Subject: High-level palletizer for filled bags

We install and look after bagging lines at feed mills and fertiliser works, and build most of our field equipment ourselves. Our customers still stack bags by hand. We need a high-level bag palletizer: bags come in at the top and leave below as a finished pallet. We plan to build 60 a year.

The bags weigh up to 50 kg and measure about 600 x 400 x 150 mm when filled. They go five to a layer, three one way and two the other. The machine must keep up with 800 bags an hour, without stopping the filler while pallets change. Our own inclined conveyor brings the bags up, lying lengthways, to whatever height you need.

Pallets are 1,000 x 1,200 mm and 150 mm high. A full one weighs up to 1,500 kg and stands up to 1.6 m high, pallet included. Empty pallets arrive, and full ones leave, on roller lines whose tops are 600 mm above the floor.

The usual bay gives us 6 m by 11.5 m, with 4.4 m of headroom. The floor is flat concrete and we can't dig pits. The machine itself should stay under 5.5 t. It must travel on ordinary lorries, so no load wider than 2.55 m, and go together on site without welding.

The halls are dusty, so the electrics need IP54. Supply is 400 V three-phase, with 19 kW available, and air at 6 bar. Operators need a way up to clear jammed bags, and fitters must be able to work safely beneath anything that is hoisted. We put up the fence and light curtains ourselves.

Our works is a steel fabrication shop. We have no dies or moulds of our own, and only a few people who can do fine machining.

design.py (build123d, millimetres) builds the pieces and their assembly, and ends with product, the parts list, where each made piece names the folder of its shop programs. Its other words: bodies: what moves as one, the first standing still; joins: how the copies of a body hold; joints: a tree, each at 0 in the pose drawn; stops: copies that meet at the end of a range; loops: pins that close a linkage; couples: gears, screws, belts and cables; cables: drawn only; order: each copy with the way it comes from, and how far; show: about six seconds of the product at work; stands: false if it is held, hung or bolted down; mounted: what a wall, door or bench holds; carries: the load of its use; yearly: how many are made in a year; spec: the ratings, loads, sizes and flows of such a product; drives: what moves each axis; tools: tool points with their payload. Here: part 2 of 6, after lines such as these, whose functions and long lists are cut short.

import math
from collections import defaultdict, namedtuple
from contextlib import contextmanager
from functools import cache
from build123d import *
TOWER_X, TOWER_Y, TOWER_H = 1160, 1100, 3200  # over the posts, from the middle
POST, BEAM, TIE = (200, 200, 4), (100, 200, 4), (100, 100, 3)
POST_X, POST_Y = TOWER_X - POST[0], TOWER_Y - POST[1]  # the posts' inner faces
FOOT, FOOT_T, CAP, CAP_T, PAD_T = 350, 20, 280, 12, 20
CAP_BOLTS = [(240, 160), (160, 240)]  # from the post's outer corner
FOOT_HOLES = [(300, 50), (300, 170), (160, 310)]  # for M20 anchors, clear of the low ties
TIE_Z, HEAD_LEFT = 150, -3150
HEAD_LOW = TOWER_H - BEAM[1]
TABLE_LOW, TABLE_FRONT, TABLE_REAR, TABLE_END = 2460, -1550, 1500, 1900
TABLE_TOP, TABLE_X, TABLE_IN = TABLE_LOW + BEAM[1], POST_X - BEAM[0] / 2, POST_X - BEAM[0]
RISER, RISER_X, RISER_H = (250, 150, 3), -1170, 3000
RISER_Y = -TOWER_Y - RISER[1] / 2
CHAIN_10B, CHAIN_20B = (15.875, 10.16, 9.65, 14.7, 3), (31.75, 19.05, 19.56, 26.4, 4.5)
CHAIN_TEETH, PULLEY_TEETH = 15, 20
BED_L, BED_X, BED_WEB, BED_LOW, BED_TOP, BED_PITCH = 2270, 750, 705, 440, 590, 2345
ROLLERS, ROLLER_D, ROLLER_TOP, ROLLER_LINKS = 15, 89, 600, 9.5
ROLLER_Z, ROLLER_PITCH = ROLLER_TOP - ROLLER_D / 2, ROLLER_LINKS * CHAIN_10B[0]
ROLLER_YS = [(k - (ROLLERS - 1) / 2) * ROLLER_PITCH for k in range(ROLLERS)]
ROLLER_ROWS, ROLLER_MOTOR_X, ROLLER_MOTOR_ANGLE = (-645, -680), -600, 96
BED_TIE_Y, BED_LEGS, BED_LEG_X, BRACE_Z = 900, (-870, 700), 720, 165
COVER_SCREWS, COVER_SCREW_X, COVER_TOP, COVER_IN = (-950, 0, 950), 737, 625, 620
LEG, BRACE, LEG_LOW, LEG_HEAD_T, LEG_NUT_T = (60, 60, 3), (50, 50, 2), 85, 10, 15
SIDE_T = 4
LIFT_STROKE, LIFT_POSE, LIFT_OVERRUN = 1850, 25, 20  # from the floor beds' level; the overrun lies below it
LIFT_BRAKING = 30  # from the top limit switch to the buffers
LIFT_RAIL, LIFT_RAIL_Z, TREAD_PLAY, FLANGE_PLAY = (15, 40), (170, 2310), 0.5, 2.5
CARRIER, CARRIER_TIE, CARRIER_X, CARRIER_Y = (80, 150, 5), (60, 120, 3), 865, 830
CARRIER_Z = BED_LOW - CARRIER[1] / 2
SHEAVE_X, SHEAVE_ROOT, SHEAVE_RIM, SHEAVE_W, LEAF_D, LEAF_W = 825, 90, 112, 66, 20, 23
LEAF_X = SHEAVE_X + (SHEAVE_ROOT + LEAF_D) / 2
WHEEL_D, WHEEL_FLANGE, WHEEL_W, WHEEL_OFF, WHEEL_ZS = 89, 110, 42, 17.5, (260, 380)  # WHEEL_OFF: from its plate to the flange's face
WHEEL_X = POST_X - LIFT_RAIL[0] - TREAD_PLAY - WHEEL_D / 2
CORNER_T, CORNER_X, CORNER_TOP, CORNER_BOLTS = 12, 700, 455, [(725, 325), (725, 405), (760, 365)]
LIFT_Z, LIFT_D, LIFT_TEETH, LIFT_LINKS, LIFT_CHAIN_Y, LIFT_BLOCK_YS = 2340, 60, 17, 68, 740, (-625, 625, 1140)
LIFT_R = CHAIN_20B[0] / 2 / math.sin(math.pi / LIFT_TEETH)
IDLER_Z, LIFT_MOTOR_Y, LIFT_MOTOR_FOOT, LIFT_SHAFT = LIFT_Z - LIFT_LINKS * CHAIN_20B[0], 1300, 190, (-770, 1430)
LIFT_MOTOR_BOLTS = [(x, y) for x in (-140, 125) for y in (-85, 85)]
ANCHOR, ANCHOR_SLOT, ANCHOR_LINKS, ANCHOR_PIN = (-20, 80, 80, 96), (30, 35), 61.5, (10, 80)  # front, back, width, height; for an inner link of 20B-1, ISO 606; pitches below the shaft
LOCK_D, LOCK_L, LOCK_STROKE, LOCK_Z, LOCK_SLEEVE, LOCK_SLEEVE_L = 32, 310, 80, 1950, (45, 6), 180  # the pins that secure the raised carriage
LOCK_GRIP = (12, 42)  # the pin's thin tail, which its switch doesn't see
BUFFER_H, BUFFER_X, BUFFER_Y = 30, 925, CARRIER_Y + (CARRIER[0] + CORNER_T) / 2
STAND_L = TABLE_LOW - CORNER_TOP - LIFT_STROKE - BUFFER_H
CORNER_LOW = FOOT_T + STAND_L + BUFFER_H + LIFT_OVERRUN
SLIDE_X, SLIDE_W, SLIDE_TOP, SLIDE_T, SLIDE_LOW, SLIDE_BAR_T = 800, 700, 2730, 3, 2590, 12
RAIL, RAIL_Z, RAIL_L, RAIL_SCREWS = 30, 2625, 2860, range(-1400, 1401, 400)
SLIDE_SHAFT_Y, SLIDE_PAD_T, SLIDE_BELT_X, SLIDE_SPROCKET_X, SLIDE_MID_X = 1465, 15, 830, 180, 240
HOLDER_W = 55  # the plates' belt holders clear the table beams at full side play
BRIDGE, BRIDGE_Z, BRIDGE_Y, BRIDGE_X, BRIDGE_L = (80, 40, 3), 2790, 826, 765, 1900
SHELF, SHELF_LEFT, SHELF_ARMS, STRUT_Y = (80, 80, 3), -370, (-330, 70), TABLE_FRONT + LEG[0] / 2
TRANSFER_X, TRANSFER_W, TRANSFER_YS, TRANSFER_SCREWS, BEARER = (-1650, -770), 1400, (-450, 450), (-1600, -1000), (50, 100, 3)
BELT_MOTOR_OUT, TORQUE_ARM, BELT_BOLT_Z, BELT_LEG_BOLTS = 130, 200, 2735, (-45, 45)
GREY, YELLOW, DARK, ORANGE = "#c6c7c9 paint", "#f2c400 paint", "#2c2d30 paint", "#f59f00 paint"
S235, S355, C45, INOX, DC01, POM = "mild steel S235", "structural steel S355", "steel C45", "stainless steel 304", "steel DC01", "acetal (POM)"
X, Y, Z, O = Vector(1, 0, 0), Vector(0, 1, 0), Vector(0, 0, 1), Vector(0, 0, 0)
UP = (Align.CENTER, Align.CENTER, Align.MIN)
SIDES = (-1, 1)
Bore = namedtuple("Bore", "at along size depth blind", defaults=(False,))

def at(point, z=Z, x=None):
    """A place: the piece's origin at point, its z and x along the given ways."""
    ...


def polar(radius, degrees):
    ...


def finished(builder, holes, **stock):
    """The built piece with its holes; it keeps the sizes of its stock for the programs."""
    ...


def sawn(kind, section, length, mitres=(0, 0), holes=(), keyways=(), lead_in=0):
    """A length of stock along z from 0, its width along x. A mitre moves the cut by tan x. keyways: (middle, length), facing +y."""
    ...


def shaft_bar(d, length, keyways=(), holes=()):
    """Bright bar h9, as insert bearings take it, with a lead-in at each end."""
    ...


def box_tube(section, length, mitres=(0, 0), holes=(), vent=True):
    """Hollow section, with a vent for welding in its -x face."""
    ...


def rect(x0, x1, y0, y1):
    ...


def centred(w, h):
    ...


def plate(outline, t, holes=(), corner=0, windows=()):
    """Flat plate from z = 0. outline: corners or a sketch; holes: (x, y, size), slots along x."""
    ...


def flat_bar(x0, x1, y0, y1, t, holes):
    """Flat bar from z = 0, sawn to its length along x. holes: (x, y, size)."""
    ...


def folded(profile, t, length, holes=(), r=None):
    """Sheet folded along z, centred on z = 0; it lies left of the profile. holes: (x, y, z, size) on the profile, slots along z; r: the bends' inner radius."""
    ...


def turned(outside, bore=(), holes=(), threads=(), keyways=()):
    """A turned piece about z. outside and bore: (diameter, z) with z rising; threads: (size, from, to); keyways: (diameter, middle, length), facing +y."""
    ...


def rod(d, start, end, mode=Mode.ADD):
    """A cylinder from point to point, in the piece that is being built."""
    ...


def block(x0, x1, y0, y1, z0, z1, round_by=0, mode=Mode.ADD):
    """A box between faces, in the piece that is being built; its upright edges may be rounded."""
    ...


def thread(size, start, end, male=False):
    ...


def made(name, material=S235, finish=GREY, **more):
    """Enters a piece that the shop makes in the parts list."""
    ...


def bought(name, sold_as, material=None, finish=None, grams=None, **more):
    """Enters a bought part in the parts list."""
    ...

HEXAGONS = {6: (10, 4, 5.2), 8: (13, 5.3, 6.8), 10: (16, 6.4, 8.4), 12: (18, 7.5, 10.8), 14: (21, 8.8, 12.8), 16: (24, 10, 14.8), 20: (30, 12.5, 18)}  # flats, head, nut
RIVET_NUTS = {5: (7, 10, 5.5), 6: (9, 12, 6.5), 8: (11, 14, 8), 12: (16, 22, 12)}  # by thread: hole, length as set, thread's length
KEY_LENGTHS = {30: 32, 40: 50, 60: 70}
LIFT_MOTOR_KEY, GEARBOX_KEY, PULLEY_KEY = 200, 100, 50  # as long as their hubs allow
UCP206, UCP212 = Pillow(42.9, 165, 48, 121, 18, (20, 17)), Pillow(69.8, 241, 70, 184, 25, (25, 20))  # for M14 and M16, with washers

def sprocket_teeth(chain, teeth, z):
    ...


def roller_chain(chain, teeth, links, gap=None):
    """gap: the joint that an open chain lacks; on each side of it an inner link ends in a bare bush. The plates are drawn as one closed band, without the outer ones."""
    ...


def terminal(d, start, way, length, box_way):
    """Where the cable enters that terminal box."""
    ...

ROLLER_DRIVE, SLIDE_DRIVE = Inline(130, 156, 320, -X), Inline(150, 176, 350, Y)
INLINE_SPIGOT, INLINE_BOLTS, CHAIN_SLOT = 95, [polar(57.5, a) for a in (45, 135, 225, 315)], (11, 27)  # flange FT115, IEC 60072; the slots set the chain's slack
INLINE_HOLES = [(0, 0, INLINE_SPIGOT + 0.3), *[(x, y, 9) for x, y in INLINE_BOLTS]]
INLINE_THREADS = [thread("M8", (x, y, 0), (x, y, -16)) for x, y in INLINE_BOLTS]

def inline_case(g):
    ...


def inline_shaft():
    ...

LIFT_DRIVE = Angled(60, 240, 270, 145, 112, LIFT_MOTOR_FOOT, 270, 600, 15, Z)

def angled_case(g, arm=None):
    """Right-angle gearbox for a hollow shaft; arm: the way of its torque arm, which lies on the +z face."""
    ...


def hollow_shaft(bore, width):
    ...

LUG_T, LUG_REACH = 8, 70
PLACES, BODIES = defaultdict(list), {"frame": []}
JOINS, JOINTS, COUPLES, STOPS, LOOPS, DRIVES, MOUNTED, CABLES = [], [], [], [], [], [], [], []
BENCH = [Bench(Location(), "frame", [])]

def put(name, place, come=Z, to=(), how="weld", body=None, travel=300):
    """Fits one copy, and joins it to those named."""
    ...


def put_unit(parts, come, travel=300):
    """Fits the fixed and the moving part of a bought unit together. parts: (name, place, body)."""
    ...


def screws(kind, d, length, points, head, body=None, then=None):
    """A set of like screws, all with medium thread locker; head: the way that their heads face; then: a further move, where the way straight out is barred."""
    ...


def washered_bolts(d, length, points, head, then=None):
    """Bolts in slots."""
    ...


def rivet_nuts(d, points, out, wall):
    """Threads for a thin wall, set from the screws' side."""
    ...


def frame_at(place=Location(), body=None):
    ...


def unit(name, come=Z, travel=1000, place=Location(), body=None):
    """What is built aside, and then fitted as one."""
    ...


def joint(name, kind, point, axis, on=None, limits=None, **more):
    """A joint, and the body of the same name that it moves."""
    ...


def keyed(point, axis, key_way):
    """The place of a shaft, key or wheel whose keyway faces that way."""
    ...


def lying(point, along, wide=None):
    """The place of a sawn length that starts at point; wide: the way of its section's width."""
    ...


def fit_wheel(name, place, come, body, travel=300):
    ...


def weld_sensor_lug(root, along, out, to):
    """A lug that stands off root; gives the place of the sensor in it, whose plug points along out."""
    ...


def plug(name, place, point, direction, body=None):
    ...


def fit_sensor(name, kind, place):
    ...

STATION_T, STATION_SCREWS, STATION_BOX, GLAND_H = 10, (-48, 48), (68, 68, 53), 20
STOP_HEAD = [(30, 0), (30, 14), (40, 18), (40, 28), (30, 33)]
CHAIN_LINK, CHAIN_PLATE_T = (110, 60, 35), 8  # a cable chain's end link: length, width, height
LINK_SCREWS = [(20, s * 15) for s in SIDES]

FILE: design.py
def stop_station(screen=None):
    """A box with a stop button, a gland and two fixing lugs; screen: the size of a touch panel beside it."""
    w, h, d = STATION_BOX
    with BuildPart() as station:
        block(-14, 14, STATION_SCREWS[0] - 9, STATION_SCREWS[1] + 9, 0, 4, 4)
        block(-w / 2, w / 2, -h / 2, h / 2, 0, d, 6)
        rod(20, (-20, -h / 2, 30), (-20, -h / 2 - GLAND_H, 30))
        with Locations((0, 0, d)):
            add(turned(STOP_HEAD))
        if screen:
            block(w / 2 - 6, w / 2 + screen[0], -screen[1] / 2, screen[1] / 2, 0, d, 8)
            block(w / 2 + 20, w / 2 + screen[0] - 20, 25 - screen[1] / 2, screen[1] / 2 - 25, d - 1, d, mode=Mode.SUBTRACT)
        for y in STATION_SCREWS:
            rod(5.5, Y * y, Y * y + Z * 4, Mode.SUBTRACT)
    return station.part


bought("Stop station", "emergency stop button in a box, two break contacts, 24 V, IP65, with gland", "PC", "#d9a514 plastic", 220)(stop_station)
bought("Operator panel", "touch panel 7 inch with emergency stop button, two break contacts, 24 V 10 W, IP65, with gland", "PC", "#4a4e54 plastic", 1400)(lambda: stop_station((195, 140)))


def weld_station_plate(point, out, to):
    """Gives the place of the station on it."""
    put("Station plate", keyed(point, out, Z), out, to, travel=60)
    return keyed(Vector(point) + out * STATION_T, out, Z)


def fit_station(name, place, piece="Stop station"):
    with frame_at(place):
        put(piece, Location(), Z, travel=100)
        screws("Cap screw", 5, 12, [(0, y, 4) for y in STATION_SCREWS], Z)
    plug(name, place, (-20, -STATION_BOX[1] / 2 - GLAND_H, 30), -Y)


@made("Chain plate")
def make_chain_plate():  # takes a cable chain's end link
    return plate(rect(-10, 140, -35, 35), CHAIN_PLATE_T, [(x, y, "M6") for x, y in LINK_SCREWS], 5)


def end_link():
    """It lies on z = 0; the chain goes on along +x, and the cables leave along -x."""
    long, wide, high = CHAIN_LINK
    with BuildPart() as link:
        with BuildSketch(Plane.XZ):
            with Locations((0, high / 2)):
                Rectangle(long - high / 2, high, align=(Align.MIN, Align.CENTER))
            with Locations((long - high / 2, high / 2)):
                Circle(high / 2)
        extrude(amount=wide / 2, both=True)
        block(0, long, 5 - wide / 2, wide / 2 - 5, 4, high - 4, mode=Mode.SUBTRACT)
        block(0, 60, 5 - wide / 2, wide / 2 - 5, 4, high, mode=Mode.SUBTRACT)
        for x, y in LINK_SCREWS:
            rod(6.6, (x, y, 0), (x, y, 4), Mode.SUBTRACT)
    return link.part


# Between their end links the cable chains are drawn as two cords
bought("Pusher cable chain", "cable chain 35 x 60, radius 63, 1440 long, with its fixed end link", "PA6", "black plastic")(end_link)
bought("Lift cable chain", "cable chain 35 x 60, radius 125, 1430 long, with its fixed end link", "PA6", "black plastic")(end_link)
bought("Moving end link", "moving end link for a cable chain 35 x 60, with strain relief", "PA6", "black plastic", 60)(end_link)
END_LINKS = {}


def fit_end_link(name, piece, place):
    with frame_at(place):
        put(piece, Location(), Z, travel=60)
        screws("Cap screw", 6, 12, [(x, y, 4) for x, y in LINK_SCREWS], Z)
        END_LINKS[name] = BENCH[-1].body, BENCH[-1].place


# ---------------------------------------------------------------- tower
POST_L = HEAD_LOW - PAD_T - CAP_T - FOOT_T
TABLE_Z = TABLE_LOW + BEAM[1] / 2
SLIDE_SHAFT_Z = TABLE_TOP + SLIDE_PAD_T + UCP206.height
LIFT_PAD_T = 50
ARM_T, ARM_REACH, ARM_EYE, ARM_PAD_T = 15, 350, 35, 30  # the lift gearbox's torque arm
COLUMN_TOP, COLUMN_FACE = LIFT_Z - LIFT_MOTOR_FOOT - 35, LIFT_MOTOR_Y - POST[1] / 2
COLUMN_FLAT, COLUMN_TIE_T = 180, 6  # between the rounded corners of the column or a post
LIFT_RAIL_Y = CARRIER_Y + CARRIER[0] / 2 + CORNER_T + WHEEL_OFF + FLANGE_PLAY  # its inner edge
LOCK_Y, LOCK_LEVER_X = POST_Y - LOCK_SLEEVE[0] / 2, 90  # the lever, from the sleeve's outer end
FLAG_X, FLAG_Z = POST_X - 10, (310, 350)  # the carriage's flags for the lift's switches
LIFT_SWITCHES = {"lift low": (1, FLAG_Z[0]), "lift bottom limit": (-1, FLAG_Z[0] - 12), "lift top limit": (-1, FLAG_Z[1] + LIFT_STROKE - LIFT_BRAKING)}
STACK_EYE, STACK_EYE_ANGLE = (150, 2635), (100, 50, 8)  # it looks along just under the slide plates' ribs
BEARER_PAD_T, BEARER_PLATE_T, BEARER_BOLTS, KNEE = 20, 10, [(a * 30, b * 60) for a in SIDES for b in SIDES], (260, 180)
LOOP_Y, LOOP_R, LOOP_ZS = 520, 125, (580, 1485)  # the lift's cable chain: the tops of its moving and its fixed end
LOOP_X = -BED_X - 2 * CHAIN_PLATE_T - CHAIN_LINK[2] - 2 * LOOP_R
STATION_Z = 1200
RISER_WAYS, RISER_INLETS = [(80, 410)], [(-60, 2140), (-60, 2210), (-60, 1800), (-60, 410)]  # cable holes in the duct's front and back
RISER_EARTH = Vector(-60, RISER[1] / 2, 2300)


@made("Post foot")
def make_post_foot():
    return plate(rect(0, FOOT, 0, FOOT), FOOT_T, [(x, y, 22) for x, y in FOOT_HOLES], 8)


@made("Post")
def make_post():
    return box_tube(POST, POST_L)


@made("Post cap")
def make_post_cap():
    return plate(rect(0, CAP, 0, CAP), CAP_T, [(x, y, 18) for x, y in CAP_BOLTS], 8)


@made("Low tie")
def make_low_tie():
    return box_tube(TIE, 2 * POST_Y)


@made("Side table beam")
def make_side_table_beam():  # drilled for the left and the right rail; the spare row vents it
    start = TABLE_FRONT + BEAM[0] / 2
    holes = [Bore((BEAM[0] / 2, s * (RAIL_Z - TABLE_Z), y - start), -X, RIVET_NUTS[8][0], BEAM[2]) for s in SIDES for y in RAIL_SCREWS]
    return box_tube(BEAM, TABLE_END - start, (45, 0), holes, vent=False)


@made("Front table beam")
def make_front_table_beam():
    return box_tube(BEAM, 2 * TABLE_X, (-45, 45))


@made("Rear table beam")
def make_rear_table_beam():
    return box_tube(BEAM, 2 * TABLE_IN)


@made("Beam cap")
def make_beam_cap():
    return plate(centred(BEAM[0], BEAM[1]), 4, corner=8)


@made("Slide rail", finish="bright steel")
def make_slide_rail():  # shims behind it set the gauge; they are not drawn
    return sawn("rect", (RAIL, RAIL), RAIL_L, holes=[Bore((RAIL / 2, 0, y + RAIL_L / 2), -X, "S8", RAIL) for y in RAIL_SCREWS])


@made("Lift rail", finish="bright steel")
def make_lift_rail():
    return sawn("rect", LIFT_RAIL, LIFT_RAIL_Z[1] - LIFT_RAIL_Z[0])


@made("Lock sleeve")
def make_lock_sleeve():
    return sawn("tube", LOCK_SLEEVE, LOCK_SLEEVE_L, holes=[Bore((0, LOCK_SLEEVE[0] / 2, LOCK_LEVER_X), -Y, "M8", LOCK_SLEEVE[1] + 2)])


@made("Eye bracket")
def make_eye_bracket():
    return sawn("angle", STACK_EYE_ANGLE, 44, holes=[Bore((0, 30, 22), X, "M18x1", STACK_EYE_ANGLE[2])])


@made("Chain arm")
def make_chain_arm():
    return box_tube(BRACE, POST_Y - LOOP_Y + 40, vent=False)


@made("Slide shaft pad")
def make_slide_shaft_pad():
    return plate(centred(170, 70), SLIDE_PAD_T, [(s * UCP206.bolts / 2, 0, "M14") for s in SIDES], 5)


@made("Buffer pad")
def make_buffer_pad():
    return plate(centred(60, 60), 20, [(0, 0, "M10")], 5)


@made("Lift block pad")
def make_lift_block_pad():
    return flat_bar(-125, 125, -35, 35, LIFT_PAD_T, [(s * UCP212.bolts / 2, 0, "M16") for s in SIDES])


@made("Chain hanger", threads=[thread("M20", O, Z * 40)])
def make_chain_hanger():  # under the table beam it reaches from web to web
    return flat_bar(TABLE_IN - LEAF_X, POST_X - LEAF_X, -20, 20, 40, [(0, 0, "M20")])


@made("Buffer stand")
def make_buffer_stand():
    return turned([(38, 0), (40, 1), (40, STAND_L - 1), (38, STAND_L)], holes=[Bore((0, 0, STAND_L), -Z, "M10", 16, True)])


@made("Idler bracket")
def make_idler_bracket():  # along x it is upright; the slot tensions the chain
    reach = TOWER_X - 20 - TIE[0] - TABLE_X
    return plate([(-75, 0), (10, 0), (50, 50), (50, reach + 45), (-50, reach + 45), (-75, 50)], 15, [(0, reach, (21, 45))], 5)


@made("Motor column")
def make_motor_column():
    return box_tube(POST, COLUMN_TOP - FOOT_T)


@made("Column tie")
def make_column_tie():  # a level web from the post's flat to the column's
    half, post_x, gap = COLUMN_FLAT / 2, TABLE_X - POST_X - POST[0] / 2, COLUMN_FACE - TOWER_Y
    return plate([(post_x - half, 0), (post_x + half, 0), (half, gap), (-half, gap)], COLUMN_TIE_T, corner=1)


@made("Column cap")
def make_column_cap():
    return plate(centred(*POST[:2]), 6, corner=8)


@made("Torque arm pad")
def make_torque_arm_pad():  # as wide as the column's flat
    return flat_bar(-COLUMN_FLAT / 2, COLUMN_FLAT / 2, -40, 40, ARM_PAD_T, [(0, 0, "M20")])


RISER_HOLES = [Bore((x, s * RISER[1] / 2, z), -s * Y, 50, RISER[2]) for s, places in zip(SIDES, (RISER_WAYS, RISER_INLETS)) for x, z in places]


@made("Riser duct")
def make_riser_duct():
    return box_tube(RISER, RISER_H - 6, holes=[*RISER_HOLES, Bore(RISER_EARTH, -Y, RIVET_NUTS[8][0], RISER[2])], vent=False)


def snap_bushing(hole):
    """A flange, and barbed fingers for a wall of 3."""
    with BuildPart() as bushing:
        add(turned([(hole - 1.2, -12), (hole + 1, -3.2), (hole - 0.2, -3.2), (hole - 0.2, 0), (hole + 6, 0), (hole + 6, 2)], [(hole - 2.6, -12), (hole - 2.6, 2)]))
        with Locations((0, 0, -12)):
            with PolarLocations(hole / 2, 8):
                Box(6, 2, 12, align=UP, mode=Mode.SUBTRACT)
    return bushing.part


@bought("Cable bushing", "snap-in entry for up to 20 cables in a 50 mm hole, a sealing membrane for each, IP65", "PA6", "#b9bbbe plastic", 3.5)
def make_cable_bushing():  # the membrane, which the cables pierce, is not drawn
    return snap_bushing(50)


BOX_X, BOX_SCREWS = 100, [(8, -45), (8, 45)]  # the junction box, from the duct's middle


@made("Riser cap")
def make_riser_cap():
    return plate(centred(RISER[0], RISER[1]), 6, [(x, y, "M6") for x, y in BOX_SCREWS], 6, windows=[(70, 0, 80, 110)])


@made("Bridge stool")
def make_bridge_stool():
    return box_tube(SHELF, BRIDGE_Z - BRIDGE[1] / 2 - 15 - TABLE_TOP, vent=False)


@made("Stool cap")
def make_stool_cap():
    return plate(centred(SHELF[0], SHELF[1]), 15, [(0, 0, "M12")], 6)


@made("Strut stool")
def make_strut_stool():
    return box_tube(LEG, BRIDGE_Z - BRIDGE[1] / 2 - 15 - TABLE_TOP, vent=False)


@made("Strut cap")
def make_strut_cap():
    return plate(centred(LEG[0], LEG[1]), 15, [(0, 0, "M12")], 6)


@made("Transfer bearer")
def make_transfer_bearer():
    return box_tube(BEARER, -TABLE_IN - 10 - TRANSFER_X[0], holes=[Bore((0, BEARER[1] / 2, x - TRANSFER_X[0]), -Y, RIVET_NUTS[6][0], BEARER[2]) for x in TRANSFER_SCREWS], vent=False)


@made("Bearer pad")
def make_bearer_pad():
    return plate(centred(100, 160), BEARER_PAD_T, [(x, y, "M12") for x, y in BEARER_BOLTS], 5)


@made("Bearer plate")
def make_bearer_plate():
    return plate(rect(-50, 50, -85, BEAM[1] / 2), BEARER_PLATE_T, [(x, y, 13) for x, y in BEARER_BOLTS], 5)


@made("Bearer knee")
def make_bearer_knee():
    return plate([(0, 0), (KNEE[0], 0), (KNEE[0], -15), (15, -KNEE[1]), (0, -KNEE[1])], 6, corner=2)


@made("Transfer plate", INOX, "brushed stainless")
def make_transfer_plate():
    return plate(rect(*TRANSFER_X, -TRANSFER_W / 2, TRANSFER_W / 2), 5, [(x, y, "S6") for x in TRANSFER_SCREWS for y in TRANSFER_YS], 10)


def corner_place(sx, sy, z):
    """A plate whose corner is the tower's outer corner, and which reaches inward."""
    return at((sx * TOWER_X, sy * TOWER_Y, z), Z, -sx * X if sx * sy > 0 else -sy * Y)


def foot_place(sx, sy):
    """As corner_place, but turned over at every other corner, so that the holes lie alike."""
    return at((sx * TOWER_X, sy * TOWER_Y, FOOT_T * (sx * sy < 0)), sx * sy * Z, -sx * X)


SENSORS, STATIONS = [], []
LUG_SHEET = 2


@bought("Earth lug", "ring cable lug M8 for 10 mm2, with captive serrated lock washer", "copper", "tin", 9)
def make_earth_lug():
    with BuildPart() as lug:
        with BuildSketch():
            Circle(9)
            Rectangle(22, 9, align=(Align.MIN, Align.CENTER))
            Circle(4.2, mode=Mode.SUBTRACT)
        extrude(amount=LUG_SHEET)
        rod(8, (16, 0, 4.5), (30, 0, 4.5))
    return lug.part


def fit_earth_bolt(name, point, out, wall):
    """On bare metal; the lug points down."""
    place = at(point, out, -Y if out == Z else -Z)
    rivet_nuts(8, [point], out, wall)
    put("Earth lug", place, out, travel=30)
    screws("Bolt", 8, 16, [Vector(point) + out * LUG_SHEET], out)
    plug(name, place, (30, 0, 4.5), X)


def build_tower():
    posts, feet, ties, beams = {}, {}, {}, {}
    for sx in SIDES:
        for sy in SIDES:
            feet[sx, sy] = put("Post foot", foot_place(sx, sy))
            posts[sx, sy] = put("Post", at((sx * (TOWER_X - POST[0] / 2), sy * (TOWER_Y - POST[1] / 2), FOOT_T), Z, -Y), Z, feet[sx, sy])
            put("Post cap", corner_place(sx, sy, FOOT_T + POST_L), Z, posts[sx, sy])
            put("Buffer stand", Pos(sx * BUFFER_X, sy * BUFFER_Y, FOOT_T), Z, feet[sx, sy])
            put("Lift rail", Pos(sx * (POST_X - LIFT_RAIL[0] / 2), sy * (LIFT_RAIL_Y + LIFT_RAIL[1] / 2), LIFT_RAIL_Z[0]), -sx * X, posts[sx, sy])
        pair = [posts[sx, sy] for sy in SIDES]
        ties[sx] = put("Low tie", lying((sx * (TOWER_X - 20 - TIE[0] / 2), -POST_Y, TIE_Z), Y, Z), Z, pair)
        beams[sx] = put("Side table beam", lying((sx * TABLE_X, TABLE_FRONT + BEAM[0] / 2, TABLE_Z), Y, -sx * X), -sx * X, pair)
        put("Beam cap", at((sx * TABLE_X, TABLE_END, TABLE_Z), Y, X), Y, beams[sx])
    MOUNTED.extend(feet.values())
    front = put("Front table beam", lying((-TABLE_X, TABLE_FRONT + BEAM[0] / 2, TABLE_Z), X, -Y), -Y, beams.values())
    rear = put("Rear table beam", lying((-TABLE_IN, TABLE_REAR, TABLE_Z), X, Y), Z, beams.values())
    for sx in SIDES:
        for sy in SIDES:
            put("Slide shaft pad", at((sx * TABLE_X, sy * SLIDE_SHAFT_Y, TABLE_TOP), Z, Y), Z, beams[sx])
            stool = put("Bridge stool", Pos(sx * TABLE_X, sy * BRIDGE_Y, TABLE_TOP), Z, beams[sx], travel=100)
            put("Stool cap", Pos(sx * TABLE_X, sy * BRIDGE_Y, BRIDGE_Z - BRIDGE[1] / 2 - 15), Z, stool, travel=100)
            put("Buffer pad", at((sx * (SLIDE_X - SLIDE_BAR_T / 2), sy * (TABLE_REAR - BEAM[0] / 2), RAIL_Z - 5), -sy * Y), -sy * Y, front if sy < 0 else rear)
    for sy, beam in zip(SIDES, (front, rear)):
        put("Slide shaft pad", at((SLIDE_MID_X, sy * SLIDE_SHAFT_Y, TABLE_TOP), Z, Y), Z, beam)
    stool = put("Strut stool", Pos(SHELF_ARMS[1], STRUT_Y, TABLE_TOP), Z, front, travel=100)
    put("Strut cap", Pos(SHELF_ARMS[1], STRUT_Y, BRIDGE_Z - BRIDGE[1] / 2 - 15), Z, stool, travel=100)
    for y in TRANSFER_YS:
        put("Bearer pad", keyed((-POST_X, y, TABLE_Z), -X, Z), -X, beams[-1])
    for y in LIFT_BLOCK_YS:
        put("Lift block pad", Pos(-TABLE_X, y, TABLE_LOW - LIFT_PAD_T), -Z, beams[-1])
    for sy in SIDES:
        put("Chain hanger", Pos(LEAF_X, sy * CARRIER_Y, TABLE_LOW - 40), -Z, beams[1])
        put("Buffer stand", at((BUFFER_X, sy * BUFFER_Y, TABLE_LOW), -Z), -Z, beams[1])
        put("Chain hanger", at((-LEAF_X, sy * CARRIER_Y, FOOT_T), Z, -X), Z, feet[-1, sy])
        put("Idler bracket", at((TIE[0] + 20 - TOWER_X, sy * (LIFT_CHAIN_Y - 32.5) - 7.5, IDLER_Z), Y, Z), X, ties[-1])
        put("Lock sleeve", keyed((-TOWER_X, sy * LOCK_Y, LOCK_Z), X, -sy * Y), -sy * Y, posts[-1, sy])
    arm = put("Chain arm", lying((LOOP_X - BRACE[0] / 2, LOOP_Y - 40, LOOP_ZS[1] - 95), Y), -X, posts[-1, 1])
    put("Chain plate", at((LOOP_X, LOOP_Y, LOOP_ZS[1]), X, -Z), X, arm)
    foot = put("Post foot", at((POST[0] / 2 - TABLE_X, COLUMN_FACE, 0), Z, Y))
    column = put("Motor column", at((-TABLE_X, LIFT_MOTOR_Y, FOOT_T), Z, -Y), Y, foot)
    put("Column cap", Pos(-TABLE_X, LIFT_MOTOR_Y, COLUMN_TOP), Y, column)
    put("Torque arm pad", keyed((-TABLE_X, COLUMN_FACE, LIFT_Z - ARM_REACH), -Y, Z), X, column)
    put("Column tie", Pos(-TABLE_X, TOWER_Y, LIFT_Z - ARM_REACH - 100), -X, [column, posts[-1, 1]])
    MOUNTED.append(foot)
    duct = put("Riser duct", Pos(RISER_X, RISER_Y, 0), -Y, posts[-1, -1])
    put("Riser cap", Pos(RISER_X, RISER_Y, RISER_H - 6), -Y, duct)
    for hole in RISER_HOLES:
        put("Cable bushing", at(Vector(RISER_X, RISER_Y, 0) + Vector(hole.at), -hole.along), -hole.along, duct, "snap", travel=20)
    fit_earth_bolt("tower earth", Vector(RISER_X, RISER_Y, 0) + RISER_EARTH, Y, duct)
    switches = {name: weld_sensor_lug((-FLAG_X - 19, sy * POST_Y, z), -sy * Y, -X, posts[-1, sy]) for name, (sy, z) in LIFT_SWITCHES.items()}
    for sy, side in zip(SIDES, ("front", "rear")):  # one sees that the lock pin is drawn back, one that the chain's return strand stands taut
        switches[f"{side} lock pin"] = weld_sensor_lug((-TOWER_X, sy * (LOCK_Y + LOCK_D / 2 + 19), LOCK_Z), -X, sy * Y, posts[-1, sy])
        switches[f"{side} lift chain"] = weld_sensor_lug((TIE[0] + 20 + LUG_T - TOWER_X, sy * (LIFT_CHAIN_Y + 14), TIE_Z + 15), Z, -X, ties[-1])
    switches["plates shut"] = weld_sensor_lug((SLIDE_X + HOLDER_W + 18, SLIDE_W / 2 - 42, TABLE_TOP), Z, X, beams[1])
    SENSORS.extend((name, "Proximity switch", place) for name, place in switches.items())
    SENSORS.append(("lift top", "Photo eye", weld_sensor_lug((TABLE_X, 300, TABLE_LOW), -Z, X, beams[1])))
    eye = Vector(STACK_EYE[0], TABLE_REAR - BEAM[0] / 2 - STACK_EYE_ANGLE[0], STACK_EYE[1])
    put("Eye bracket", at(eye + Vector(30, 0, -22), Z, Y), -Y, rear)
    SENSORS.append(("stack top", "Photo eye", at(eye + Y * STACK_EYE_ANGLE[2], Y)))
    right = TOWER_X - POST[0] / 2
    for name, point, out, wall in (("riser stop", (RISER_X - RISER[0] / 2, RISER_Y), -X, duct), ("outfeed stop", (right, -POST_Y), Y, posts[1, -1]), ("feed stop", (right, TOWER_Y), Y, posts[1, 1])):
        STATIONS.append((name, weld_station_plate((*point, STATION_Z), out, wall)))
    for sx in SIDES:
        rivet_nuts(8, [(sx * TABLE_IN, y, RAIL_Z) for y in RAIL_SCREWS], -sx * X, beams[sx])
        put("Slide rail", lying((sx * (TABLE_IN - RAIL / 2), -RAIL_L / 2, RAIL_Z), Y, -sx * X), Z)
        screws("Sunk screw", 8, 45, [(sx * (TABLE_IN - RAIL), y, RAIL_Z) for y in RAIL_SCREWS], -sx * X)
    for y in TRANSFER_YS:  # bolted on, so that the tower travels within a lorry's width
        face = -POST_X - BEARER_PAD_T - BEARER_PLATE_T
        with unit(f"transfer bearer {len(PLACES['Transfer bearer']) + 1}", -X):
            bearer = put("Transfer bearer", lying((TRANSFER_X[0], y, TABLE_TOP + BEARER[1] / 2), X, Y))
            end = put("Bearer plate", keyed((face + BEARER_PLATE_T, y, TABLE_Z), -X, Z), -Z, bearer)
            put("Bearer knee", keyed((face, y - 3, TABLE_TOP), Y, Z), -X, [bearer, end])
            rivet_nuts(6, [(x, y, TABLE_TOP + BEARER[1]) for x in TRANSFER_SCREWS], Z, bearer)
        screws("Bolt", 12, 25, [(face, y + a, TABLE_Z + b) for a, b in BEARER_BOLTS], -X)


# ---------------------------------------------------------------- pallet roller beds
ROLLER = "conveyor roller 89 x 2.9, 1410 long, axle 25 tapped M10, twin sprocket 10B 15 teeth"
ROLLER_MOTOR = "helical gear motor 0.75 kW 400 V with brake, ratio 22, 64 rpm, 105 N m"
MOTOR_Y, MOTOR_Z = (c + d for c, d in zip((ROLLER_YS[-1], ROLLER_Z), polar(ROLLER_PITCH, -ROLLER_MOTOR_ANGLE)))
BED_TIE, BED_TIE_Z, BRACKET_BOLTS = (50, 50, 3), BED_LOW + 35, [(up, back) for up in (-55, 10) for back in (95, 145)]  # from the motor's axis
GUIDE_FACE, GUIDE_BAR, GUIDE_BAR_Y, GUIDE_BAR_Z, GUIDE_BAR_POSTS = 515, (25, 2), (-1080, 450), 690, (-830, 75)  # for a pallet 1000 wide
GUIDE_POST, GUIDE_ARM_T, HORN_L, HORN_ANGLE = (25, 50), 8, 300, 20
GUIDE_BOLT_X, GUIDE_SHIFT = BED_X + GUIDE_POST[0] / 2, round(2 * ROLLER_PITCH)  # on the feed bed the guides stand so much further back
LEG_GUSSET = (120, 80, 4)


@made("Bed side")
def make_bed_side():
    out, h = BED_X - BED_WEB, BED_TOP - BED_LOW
    holes = [(0, ROLLER_Z - BED_LOW, y, 11) for y in ROLLER_YS] + [(COVER_SCREW_X - BED_WEB, h, y, RIVET_NUTS[6][0]) for y in COVER_SCREWS]
    return folded([(out, h), (0, h), (0, 0), (out, 0)], SIDE_T, BED_L, holes)


@made("Bed end")
def make_bed_end():
    return plate(rect(0, BED_X - BED_WEB, 0, BED_TOP - BED_LOW), SIDE_T, corner=3)


@made("Bed tie")
def make_bed_tie():
    return box_tube(BED_TIE, 2 * BED_WEB)


@made("Bed motor plate")
def make_bed_motor_plate():  # along x it is upright
    return plate([(-78, -78), (78, -78), (78, 60), (34, 100), (34, 163), (-78, 163)], 10, [*INLINE_HOLES, *[(x, y, CHAIN_SLOT) for x, y in BRACKET_BOLTS]], 4)


@made("Bed motor bracket")
def make_bed_motor_bracket():  # it grips three sides of the tie
    (low, top), (near, far) = [(middle - BED_TIE[0] / 2, middle + BED_TIE[0] / 2) for middle in (BED_TIE_Z - MOTOR_Z, MOTOR_Y - BED_TIE_Y)]
    outline = [(-78, 76), (top, 76), (top, near), (low, near), (low, far), (top, far), (top, far + 20), (low - 8, far + 20), (low - 8, far), (-78, far)]
    return plate(outline, 12, [(x, y, "M10") for x, y in BRACKET_BOLTS])


@made("Bed leg")
def make_bed_leg():
    return box_tube(LEG, BED_LOW - LEG_HEAD_T - LEG_LOW, vent=False)


@made("Leg head")
def make_leg_head():
    return plate(centred(LEG[0], 120), LEG_HEAD_T, [(0, y, "M8") for y in BELT_LEG_BOLTS], 4)


@made("Leg gusset")
def make_leg_gusset():
    wide, high, t = LEG_GUSSET
    return plate([(-wide / 2, 0), (-LEG[1] / 2 + 4, -high), (LEG[1] / 2 - 4, -high), (wide / 2, 0)], t, corner=2)


@made("Leg nut")
def make_leg_nut():
    return plate(centred(LEG[0], LEG[1]), LEG_NUT_T, [(0, 0, "M16")], 6)


@made("Bed cross brace")
def make_bed_cross_brace():
    return box_tube(BRACE, 2 * BED_LEG_X - LEG[0])


@made("Bed long brace")
def make_bed_long_brace():
    return box_tube(BRACE, BED_LEGS[1] - BED_LEGS[0] - LEG[1])


@made("Chain cover", DC01, YELLOW)
def make_chain_cover():
    h, step_x, lip_x = COVER_TOP - BED_TOP - 2, BED_X - BED_WEB - 12, BED_X - COVER_IN - 2
    return folded([(0, 0), (step_x, 0), (step_x, h), (lip_x, h), (lip_x, 15)], 2, BED_L, [(BED_X - COVER_SCREW_X, 0, y, 7) for y in COVER_SCREWS], 4)


@made("Cover end", DC01, YELLOW)
def make_cover_end():
    return plate(rect(0, BED_WEB - COVER_IN - 2, BED_LOW + 20, COVER_TOP), 2, corner=3)


@bought("Roller axle", ROLLER, "steel", "zinc steel", 3000, threads=[thread("M10", Z * s * BED_WEB, Z * s * (BED_WEB - 22)) for s in SIDES])
def make_roller_axle():
    with BuildPart() as axle:
        rod(25, -Z * BED_WEB, Z * BED_WEB)
        for s in SIDES:
            rod(36, Z * s * (BED_WEB - 24), Z * s * (BED_WEB - 10))  # the bearings' inner rings
            rod(10, Z * s * BED_WEB, Z * s * (BED_WEB - 22), Mode.SUBTRACT)
    return axle.part


@bought("Roller", ROLLER, "steel", "zinc steel", 9000)
def make_roller():
    end = BED_WEB - 5
    with BuildPart() as roller:
        rod(ROLLER_D, -Z * (COVER_IN - 8), Z * end)
        chamfer(roller.edges().filter_by(GeomType.CIRCLE), 2)
        rod(54, -Z * end, O)
        for x in ROLLER_ROWS:
            sprocket_teeth(CHAIN_10B, CHAIN_TEETH, x)
        rod(25.2, -Z * end, Z * end, Mode.SUBTRACT)
        rod(ROLLER_D - 5.8, -Z * (COVER_IN - 20), Z * (end - 30), Mode.SUBTRACT)
        for s in SIDES:
            rod(36.1, Z * s * (BED_WEB - 24.05), Z * s * (BED_WEB - 9.95), Mode.SUBTRACT)
    return roller.part

@bought("Roller chain", "roller chain 10B-1, simplex, 34 pitches", "steel", "grey steel", 510)
def make_roller_chain():
    return roller_chain(CHAIN_10B, CHAIN_TEETH, ROLLER_LINKS)


bought("Bed motor", ROLLER_MOTOR, "aluminium", DARK, 18000, threads=INLINE_THREADS)(lambda: inline_case(ROLLER_DRIVE))
bought("Bed motor shaft", ROLLER_MOTOR, "steel", "steel", 900)(inline_shaft)


def weld_bed(on=()):
    sides = [put("Bed side", at((s * BED_WEB, 0, BED_LOW), -s * Y, s * X), Z, on) for s in SIDES]
    for s, side in zip(SIDES, sides):
        for e in SIDES:
            put("Bed end", at((s * BED_WEB, e * (BED_L + SIDE_T) / 2 + s * SIDE_T / 2, BED_LOW), -s * Y, s * X), e * Y, side)
    ties = [put("Bed tie", lying((-BED_WEB, -BED_TIE_Y, BED_TIE_Z), X, Z), Z, sides)]
    with unit(f"motor tie {len(PLACES['Bed motor bracket']) + 1}", Z, 300):
        ties.append(put("Bed tie", lying((-BED_WEB, BED_TIE_Y, BED_TIE_Z), X, Z), Z, sides))
        put("Bed motor bracket", at((ROLLER_MOTOR_X, MOTOR_Y, MOTOR_Z), X, Z), -Z, ties[1])
    rivet_nuts(6, [(-COVER_SCREW_X, y, BED_TOP) for y in COVER_SCREWS], Z, sides[0])
    return sides, ties


def fit_rollers(name):
    """Gearmotor, rollers, chains and cover of one bed."""
    seat = at((ROLLER_MOTOR_X, MOTOR_Y, MOTOR_Z), -X, Z) * Rot(0, 0, 90)
    drive = joint(name, "hinge", (0, MOTOR_Y, MOTOR_Z), X)
    loop = at((ROLLER_ROWS[0], ROLLER_YS[-1], ROLLER_Z), X, (0, *polar(1, -ROLLER_MOTOR_ANGLE)))
    turn = at((0, MOTOR_Y, MOTOR_Z), X, (0, *polar(1, 180 - ROLLER_MOTOR_ANGLE)))
    put("Bed motor plate", at((ROLLER_MOTOR_X - 10, MOTOR_Y, MOTOR_Z), X, Z), Y)
    washered_bolts(10, 25, [(ROLLER_MOTOR_X - 10, MOTOR_Y - back, MOTOR_Z + up) for up, back in BRACKET_BOLTS], -X)
    motor = put_unit([("Bed motor", seat, None), ("Bed motor shaft", turn * Pos(0, 0, ROLLER_MOTOR_X) * Rot(0, 180, 0), drive)], X, 100)
    screws("Bolt", 8, 25, [(ROLLER_MOTOR_X - 10, MOTOR_Y + y, MOTOR_Z + z) for y, z in INLINE_BOLTS], -X)
    last = fit_wheel("Motor sprocket", turn * Pos(0, 0, ROLLER_ROWS[0]), -X, drive, 35)
    plug(name, seat, terminal(ROLLER_DRIVE.motor_d, -Z * ROLLER_DRIVE.case, -Z, ROLLER_DRIVE.motor_l, ROLLER_DRIVE.box), -Z)
    DRIVES.append({"joint": drive, "by": motor, "rated": 105, "peak": 160, "speed": 384, "brake": True})
    rollers = []
    for k, y in enumerate(ROLLER_YS):
        place = at((0, y, ROLLER_Z), X, Y * (-1) ** k)
        body = joint(f"{name} {k + 1}", "hinge", (0, y, ROLLER_Z), X)
        rollers.append((body, put_unit([("Roller axle", place, None), ("Roller", place, body)], Z)[1]))
    for s in SIDES:
        screws("Bolt", 10, 20, [(s * (BED_WEB + SIDE_T), y, ROLLER_Z) for y in ROLLER_YS], s * X)
    for k in reversed(range(ROLLERS)):
        place = loop if k == ROLLERS - 1 else at((ROLLER_ROWS[k % 2], ROLLER_YS[k], ROLLER_Z), X * (-1) ** k, Y)
        COUPLES.append({"follows": rollers[k][0], "drive": drive, "between": [rollers[k][1], last], "belt": put("Roller chain", place, "wound")})
        drive, last = rollers[k]
    with unit(f"{name} cover", [Z * 30, -Y * 2400]):
        cover = put("Chain cover", at((-BED_X, 0, BED_TOP), -Y, X))
        put("Cover end", at((2 - BED_WEB, -BED_L / 2, 0), -Y, X), -Y, cover)
    screws("Cap screw", 6, 16, [(-COVER_SCREW_X, y, BED_TOP + 2) for y in COVER_SCREWS], Z)


def weld_leg(name, x, y, floor, top, to=()):
    """Head, leg, gusset and nut; gives the leg."""
    head = put("Leg head", Pos(x, y, top - LEG_HEAD_T), -Z, to, travel=50)
    leg = put(name, Pos(x, y, floor + LEG_LOW), -Z, head, travel=50)
    out = X * math.copysign(1, x)
    put("Leg gusset", keyed(Vector(x, y, top) + out * LEG[0] / 2, out, Z), out, [head, leg], travel=50)
    put("Leg nut", Pos(x, y, floor + LEG_LOW - LEG_NUT_T), -Z, leg, travel=50)
    return leg


def fit_foot(x, y, floor, lug):
    with unit(f"foot {len(PLACES['Levelling foot']) + 1}", -Z, 60):
        foot = put("Levelling foot", at((x, y, floor), Z, lug))
        put("Nut M16", Pos(x, y, floor + LEG_LOW - LEG_NUT_T - HEXAGONS[16][2]), Z, travel=80)
    return foot


def weld_guide_posts(s, side, shift=0):
    for y in GUIDE_BAR_POSTS:
        put("Pallet guide post", Pos(s * GUIDE_BOLT_X, y + shift, BED_LOW), s * X, side)


def fit_pallet_guide(s, shift=0):
    """It reaches over the chain cover, and flares toward the coming pallet."""
    x, horn = s * (GUIDE_FACE + GUIDE_BAR[0] / 2), Vector(s * math.sin(math.radians(HORN_ANGLE)), math.cos(math.radians(HORN_ANGLE)))
    start, knee = (Vector(x, y + shift, GUIDE_BAR_Z) for y in GUIDE_BAR_Y)
    with unit(f"pallet guide {len(PLACES['Pallet guide']) + 1}", Z, 100):
        guide = put("Pallet guide", lying(start, Y, -s * X))
        mouth = put("Guide horn", lying(knee, horn, s * Z.cross(horn)), Y, guide)
        for y in GUIDE_BAR_POSTS:
            put("Guide arm", at((0, y + shift, GUIDE_BAR_Z - GUIDE_ARM_T / 2), Z, s * X), s * X, guide)
        for point, out, tube in ((start, -Y, guide), (knee + horn * HORN_L, horn, mouth)):
            put("Tube plug", at(point, out, Z), out, tube, "press", travel=30)
    washered_bolts(10, 30, [(s * GUIDE_BOLT_X, y + shift, GUIDE_BAR_Z + GUIDE_ARM_T / 2) for y in GUIDE_BAR_POSTS], Z)


def build_floor_bed(name, middle):
    """An eye looks up between the rollers at each end, and the braked motor halts the pallet on it."""
    guided = SIDES if middle > 0 else ()
    with unit(name, Y * (1 if middle > 0 else -1), 500, Pos(0, middle, 0)):
        sides, ties = weld_bed()
        eyes = [weld_sensor_lug((0, e * (BED_TIE_Y + BED_TIE[0] / 2), BED_TIE_Z + LUG_T / 2), e * Y, -Z, tie) for e, tie in zip(SIDES, ties)]
        for s, side in zip(guided, sides):
            weld_guide_posts(s, side, GUIDE_SHIFT)
        legs = {(s, y): weld_leg("Bed leg", s * BED_LEG_X, y, 0, BED_LOW, side) for s, side in zip(SIDES, sides) for y in BED_LEGS}
        for y in BED_LEGS:
            put("Bed cross brace", lying((LEG[0] / 2 - BED_LEG_X, y, BRACE_Z), X, Z), -Z, [legs[s, y] for s in SIDES], travel=120)
        for s in SIDES:
            put("Bed long brace", lying((s * BED_LEG_X, BED_LEGS[0] + LEG[1] / 2, BRACE_Z), Y, Z), s * X, [legs[s, y] for y in BED_LEGS])
        MOUNTED.extend(fit_foot(s * BED_LEG_X, y, 0, -s * X) for s, y in legs)
        fit_rollers(name)
        for end, eye in zip(("front", "rear"), eyes):
            fit_sensor(f"{name} {end} eye", "Photo eye", eye)
        for s in guided:
            fit_pallet_guide(s, GUIDE_SHIFT)


# ---------------------------------------------------------------- lift
LIFT_MOTOR = "helical-bevel gear motor 7.5 kW 400 V with spring brake 150 N m and encoder, ratio 37.5, 39 rpm, 1760 N m, hollow shaft 60"
IDLER = "idler sprocket 20B-1, 17 teeth, with sealed ball bearing, bore 20"
LIFT_KEYS = [*[(s * (LIFT_CHAIN_Y - 25), KEY_LENGTHS[LIFT_D]) for s in SIDES], (LIFT_MOTOR_Y, LIFT_MOTOR_KEY)]
STRAND_X, CORNER_NUT_T = LIFT_R - TABLE_X, 12
ANCHOR_Z, ANCHOR_MID = LIFT_Z - ANCHOR_LINKS * CHAIN_20B[0] - LIFT_POSE, CARRIER_Y - CARRIER[0] / 2 - LIFT_CHAIN_Y
CARRIER_TIE_X = -STRAND_X - ANCHOR[1] - CARRIER_TIE[0] / 2  # the left tie lies against the anchors' backs
KEEPER_T, KEEPER_BACK, KEEPER_SCREWS = 3, 38, [(27, s * 20) for s in SIDES]
PALLET_EYES = {"pallet leaving": -830, "pallet present": -560}  # the second stops the pallet in the middle


@made("Lift shaft", C45, DARK)
def make_lift_shaft():
    return shaft_bar(LIFT_D, LIFT_SHAFT[1] - LIFT_SHAFT[0], [(y - LIFT_SHAFT[0], long) for y, long in LIFT_KEYS])


@made("Carrier beam", finish="#8f9194 paint")
def make_carrier_beam():  # +x is its outer face
    half, wall = CARRIER[0] / 2, CARRIER[2]
    holes = [Bore((side * half, 0, CARRIER_X + s * SHEAVE_X), -side * X, d, wall) for s in SIDES for side, d in ((1, 25), (-1, 20))]
    holes += [Bore((half, z - CARRIER_Z, CARRIER_X + s * x), -X, 11, wall) for s in SIDES for x, z in CORNER_BOLTS]
    return box_tube(CARRIER, 2 * CARRIER_X, holes=holes, vent=False)


@made("Carrier tie", finish="#8f9194 paint")
def make_carrier_tie():
    return box_tube(CARRIER_TIE, 2 * CARRIER_Y - CARRIER[0])


@made("Corner plate", finish=ORANGE)
def make_corner_plate():
    low = BED_LOW - CARRIER[1]
    outline = [(CORNER_X, low), (850, low), (880, CORNER_LOW), (FLAG_X, CORNER_LOW), (FLAG_X, CORNER_TOP), (865, CORNER_TOP), (850, BED_LOW - 2), (CORNER_X, BED_LOW - 2)]
    return plate(outline, CORNER_T, [*[(WHEEL_X, z, "H20") for z in WHEEL_ZS], *[(x, z, 11) for x, z in CORNER_BOLTS]], 4)


@made("Switch flag", finish=ORANGE)
def make_switch_flag():
    return plate(centred(LUG_REACH, FLAG_Z[1] - FLAG_Z[0]), 8, corner=2)


@made("Lock pin", C45, "blackened steel")
def make_lock_pin():  # the lever's stud ends its travel in the groove, and clamps it
    grip, long = LOCK_GRIP
    outside = [(grip - 2, 0), (grip, 1), (grip, long), (LOCK_D - 2, long), (LOCK_D, long + 1), (LOCK_D, LOCK_L - 2), (LOCK_D - 4, LOCK_L)]
    return turned(outside, keyways=[(LOCK_D, LOCK_L - LOCK_SLEEVE_L - 15 + LOCK_LEVER_X - LOCK_STROKE / 2, LOCK_STROKE + 8)])


@made("Corner nut plate", finish="#8f9194 paint")
def make_corner_nut_plate():  # inside the carrier beam
    return plate(rect(CORNER_X + 5, CORNER_X + 78, CARRIER_Z - 60, CARRIER_Z + 60), CORNER_NUT_T, [(x, z, "M10") for x, z in CORNER_BOLTS], 5)


@made("Sheave", C45, "blackened steel")
def make_sheave():  # for a leaf chain LH1044
    h = SHEAVE_W / 2
    outside = [(48, -h), (50, 1 - h), (50, -18), (SHEAVE_RIM, -18), (SHEAVE_RIM, -12), (SHEAVE_ROOT, -12), (SHEAVE_ROOT, 12), (SHEAVE_RIM, 12), (SHEAVE_RIM, 18), (50, 18), (50, h - 1), (48, h)]
    return turned(outside, [(29, -h), (28, 0.5 - h), (28, h - 0.5), (29, h)])


@made("Sheave pin", C45, "blackened steel")
def make_sheave_pin():  # shut in between the beam's inner wall and the corner plate
    w, wall = CARRIER[0] - 0.2, CARRIER[2]
    return turned([(18.5, 0), (19.9, 0.7), (19.9, wall), (23.6, wall), (24.96, wall + 0.7), (24.96, w - 0.7), (23.6, w)])


@made("Chain anchor", S355, "#8f9194 paint")
def make_chain_anchor():
    """It stands on the beam with y = 0, and its back is welded to the tie. The chain's end links, 29.1 wide, lie along z between its cheeks; the first outer links, 41 over their rivets, begin 3 beyond its ends."""
    (front, back, wide, high), (gap, deep) = ANCHOR, ANCHOR_SLOT
    with BuildPart() as anchor:
        block(front, back, 0, wide, -high / 2, high / 2)
        block(front, front + deep, ANCHOR_MID - gap / 2, ANCHOR_MID + gap / 2, -high / 2, high / 2, mode=Mode.SUBTRACT)
    bar = dict(kind="rect", section=(back - front, wide), centre=((front + back) / 2, wide / 2, 0), start=-high / 2, length=high)
    holes = [Bore((0, wide, s * CHAIN_20B[0]), -Y, f"H{ANCHOR_PIN[0]}", wide + 3) for s in SIDES]
    holes += [Bore((x, wide, z), -Y, "M6", 12, True) for x, z in KEEPER_SCREWS]
    return finished(anchor, holes, process="mill", slot=((front, ANCHOR_MID, 0), gap, deep), **bar)


@bought("Anchor pin", "hardened pull-out dowel ISO 8735, 10 m6 x 80, 130 kN in double shear", "bearing steel 100Cr6", "ground steel", 46)
def make_anchor_pin():  # its thread for the puller is drawn as a plain hole
    d, long = ANCHOR_PIN
    return turned([(d - 2, 0), (d, 2), (d, long - 0.5), (d - 1, long)], holes=[Bore((0, 0, long), -Z, 5, 12)])


@made("Pin keeper", DC01, "zinc steel")
def make_pin_keeper():
    return plate(rect(ANCHOR[0] + 6, KEEPER_BACK, 4 - ANCHOR[3] / 2, ANCHOR[3] / 2 - 4), KEEPER_T, [(x, y, 6.6) for x, y in KEEPER_SCREWS], 4)


@made("Pallet guide", INOX, "polished stainless")
def make_pallet_guide():
    return sawn("tube", GUIDE_BAR, GUIDE_BAR_Y[1] - GUIDE_BAR_Y[0], (0, HORN_ANGLE / 2))


@made("Guide horn", INOX, "polished stainless")
def make_guide_horn():
    return sawn("tube", GUIDE_BAR, HORN_L, (-HORN_ANGLE / 2, 0))


@made("Guide arm", INOX, "polished stainless")
def make_guide_arm():  # the slot sets the guide to the pallet
    return plate(rect(GUIDE_FACE + GUIDE_BAR[0], GUIDE_BOLT_X + 45, -25, 25), GUIDE_ARM_T, [(GUIDE_BOLT_X, 0, (11, 61))], 3)


@bought("Tube plug", "ribbed plug for tube 25 x 2", "HDPE", "black plastic", 4)
def make_tube_plug():  # its ribs, 22.5 across, are drawn as squeezed
    return turned([(19, -12), (21, -10), (21, 0), (25, 0), (25, 3), (19, 5)])


@made("Pallet guide post")
def make_pallet_guide_post():
    long = GUIDE_BAR_Z - GUIDE_ARM_T / 2 - BED_LOW
    return sawn("rect", GUIDE_POST, long, holes=[Bore((0, 0, long), -Z, "M10", 25, True)])


@made("Eye post")
def make_eye_post():
    return plate(rect(BED_LOW + 10, 740, -22, 22), 8, [(690, 0, "M18x1")], 6)


@bought("Leaf chain anchor", "chain anchor bolt M20 for leaf chain LH1044, with pin", "steel", "zinc steel", 420, threads=[thread("M20", -Z * 30, Z * 45, True)])
def make_leaf_chain_anchor():
    with BuildPart() as anchor:
        rod(20, -Z * 30, Z * 45)
        block(-13, 13, -17, 17, 45, 100, 4)
        block(-13, 13, -(LEAF_W + 1) / 2, (LEAF_W + 1) / 2, 75, 100, mode=Mode.SUBTRACT)
    return anchor.part


@bought("Lift chain", "roller chain 20B-1, simplex, 151 links, open, inner links at both ends, one of a matched pair, 95 kN", "steel", "blackened steel", 17800)
def make_lift_chain():
    return roller_chain(CHAIN_20B, LIFT_TEETH, LIFT_LINKS, round(2 * LIFT_LINKS + LIFT_TEETH / 2 - ANCHOR_LINKS))


@bought("Leaf chain", "leaf chain LH1044, 253 pitches, 67 kN, with end links", "steel", "blackened steel", 7600)
def make_leaf_chain():
    """The length that lies in the carrier beam, as a plain band; its upright runs, which lengthen and shorten, stand among the cables."""
    r, lean = LEAF_X - SHEAVE_X, math.asin((LEAF_X - SHEAVE_X) / SHEAVE_X)
    inner, outer = SHEAVE_ROOT / 2, 2 * r - SHEAVE_ROOT / 2
    wrap = lambda s, radius: [Vector(s * SHEAVE_X, 0) + s * Vector(polar(radius, a)) for a in (0, -45, -90 - math.degrees(lean))]
    with BuildPart() as chain:
        with BuildSketch():
            with BuildLine():
                for s in SIDES:
                    for radius in (inner, outer):
                        ThreePointArc(*wrap(s, radius))
                    Line(wrap(s, inner)[0], wrap(s, outer)[0])
                    Line(wrap(s, inner)[2], wrap(-s, outer)[2])
            make_face()
        extrude(amount=LEAF_W / 2, both=True)
    return chain.part


@bought("Idler hub", IDLER, "bearing steel 100Cr6", "bright steel", 300)
def make_idler_hub():
    return turned([(34, -25), (34, -6), (44, -6), (44, 6), (34, 6), (34, 20)], [(20.2, -25), (20.2, 20)])


@bought("Idler sprocket", IDLER, C45, "blackened steel", 3100)
def make_idler_sprocket():
    with BuildPart() as idler:
        sprocket_teeth(CHAIN_20B, LIFT_TEETH, 0)
        rod(34.1, -Z * 20, Z * 20, Mode.SUBTRACT)
        rod(44.1, -Z * 6.05, Z * 6.05, Mode.SUBTRACT)
    return idler.part


@bought("Lift motor", LIFT_MOTOR, "cast iron", DARK, 150000, threads=[thread("M20", (x, -LIFT_MOTOR_FOOT, z), (x, 35 - LIFT_MOTOR_FOOT, z)) for x, z in LIFT_MOTOR_BOLTS])
def make_lift_motor():
    with BuildPart() as case:
        add(angled_case(LIFT_DRIVE))
        block(-170, LIFT_DRIVE.ahead, -LIFT_MOTOR_FOOT, 40 - LIFT_MOTOR_FOOT, -112, 112)
        for x, z in LIFT_MOTOR_BOLTS:
            rod(20, (x, -LIFT_MOTOR_FOOT, z), (x, 35 - LIFT_MOTOR_FOOT, z), Mode.SUBTRACT)
    return case.part


@bought("Lift torque arm", "torque arm with rubber bush for the lift's gearbox", "cast iron", DARK, 13000)
def make_lift_torque_arm():
    """It lies under the gearbox's foot; the bush in its eye is not drawn apart."""
    top, face = -LIFT_MOTOR_FOOT, LIFT_MOTOR_Y - COLUMN_FACE + ARM_PAD_T
    with BuildPart() as arm:
        block(-170, LIFT_DRIVE.ahead, top - ARM_T, top, -112, face + ARM_EYE)
        with BuildSketch(Plane.XY.offset(face)):
            Polygon((-100, top), (-40, -ARM_REACH), (40, -ARM_REACH), (100, top), align=None)
            with Locations((0, -ARM_REACH)):
                Circle(40)
                Circle(10.25, mode=Mode.SUBTRACT)
        extrude(amount=ARM_EYE)
        for x, z in LIFT_MOTOR_BOLTS:
            rod(22, (x, top - ARM_T, z), (x, top, z), Mode.SUBTRACT)
    return arm.part


bought("Lift motor shaft", LIFT_MOTOR, "steel", "steel", 12000)(lambda: hollow_shaft(LIFT_D, LIFT_DRIVE.width))


def angled_plug(name, g, seat):
    plug(name, seat, terminal(g.motor_d, (-g.back, -g.drop, 0), -X, g.motor_l, g.box), -X)
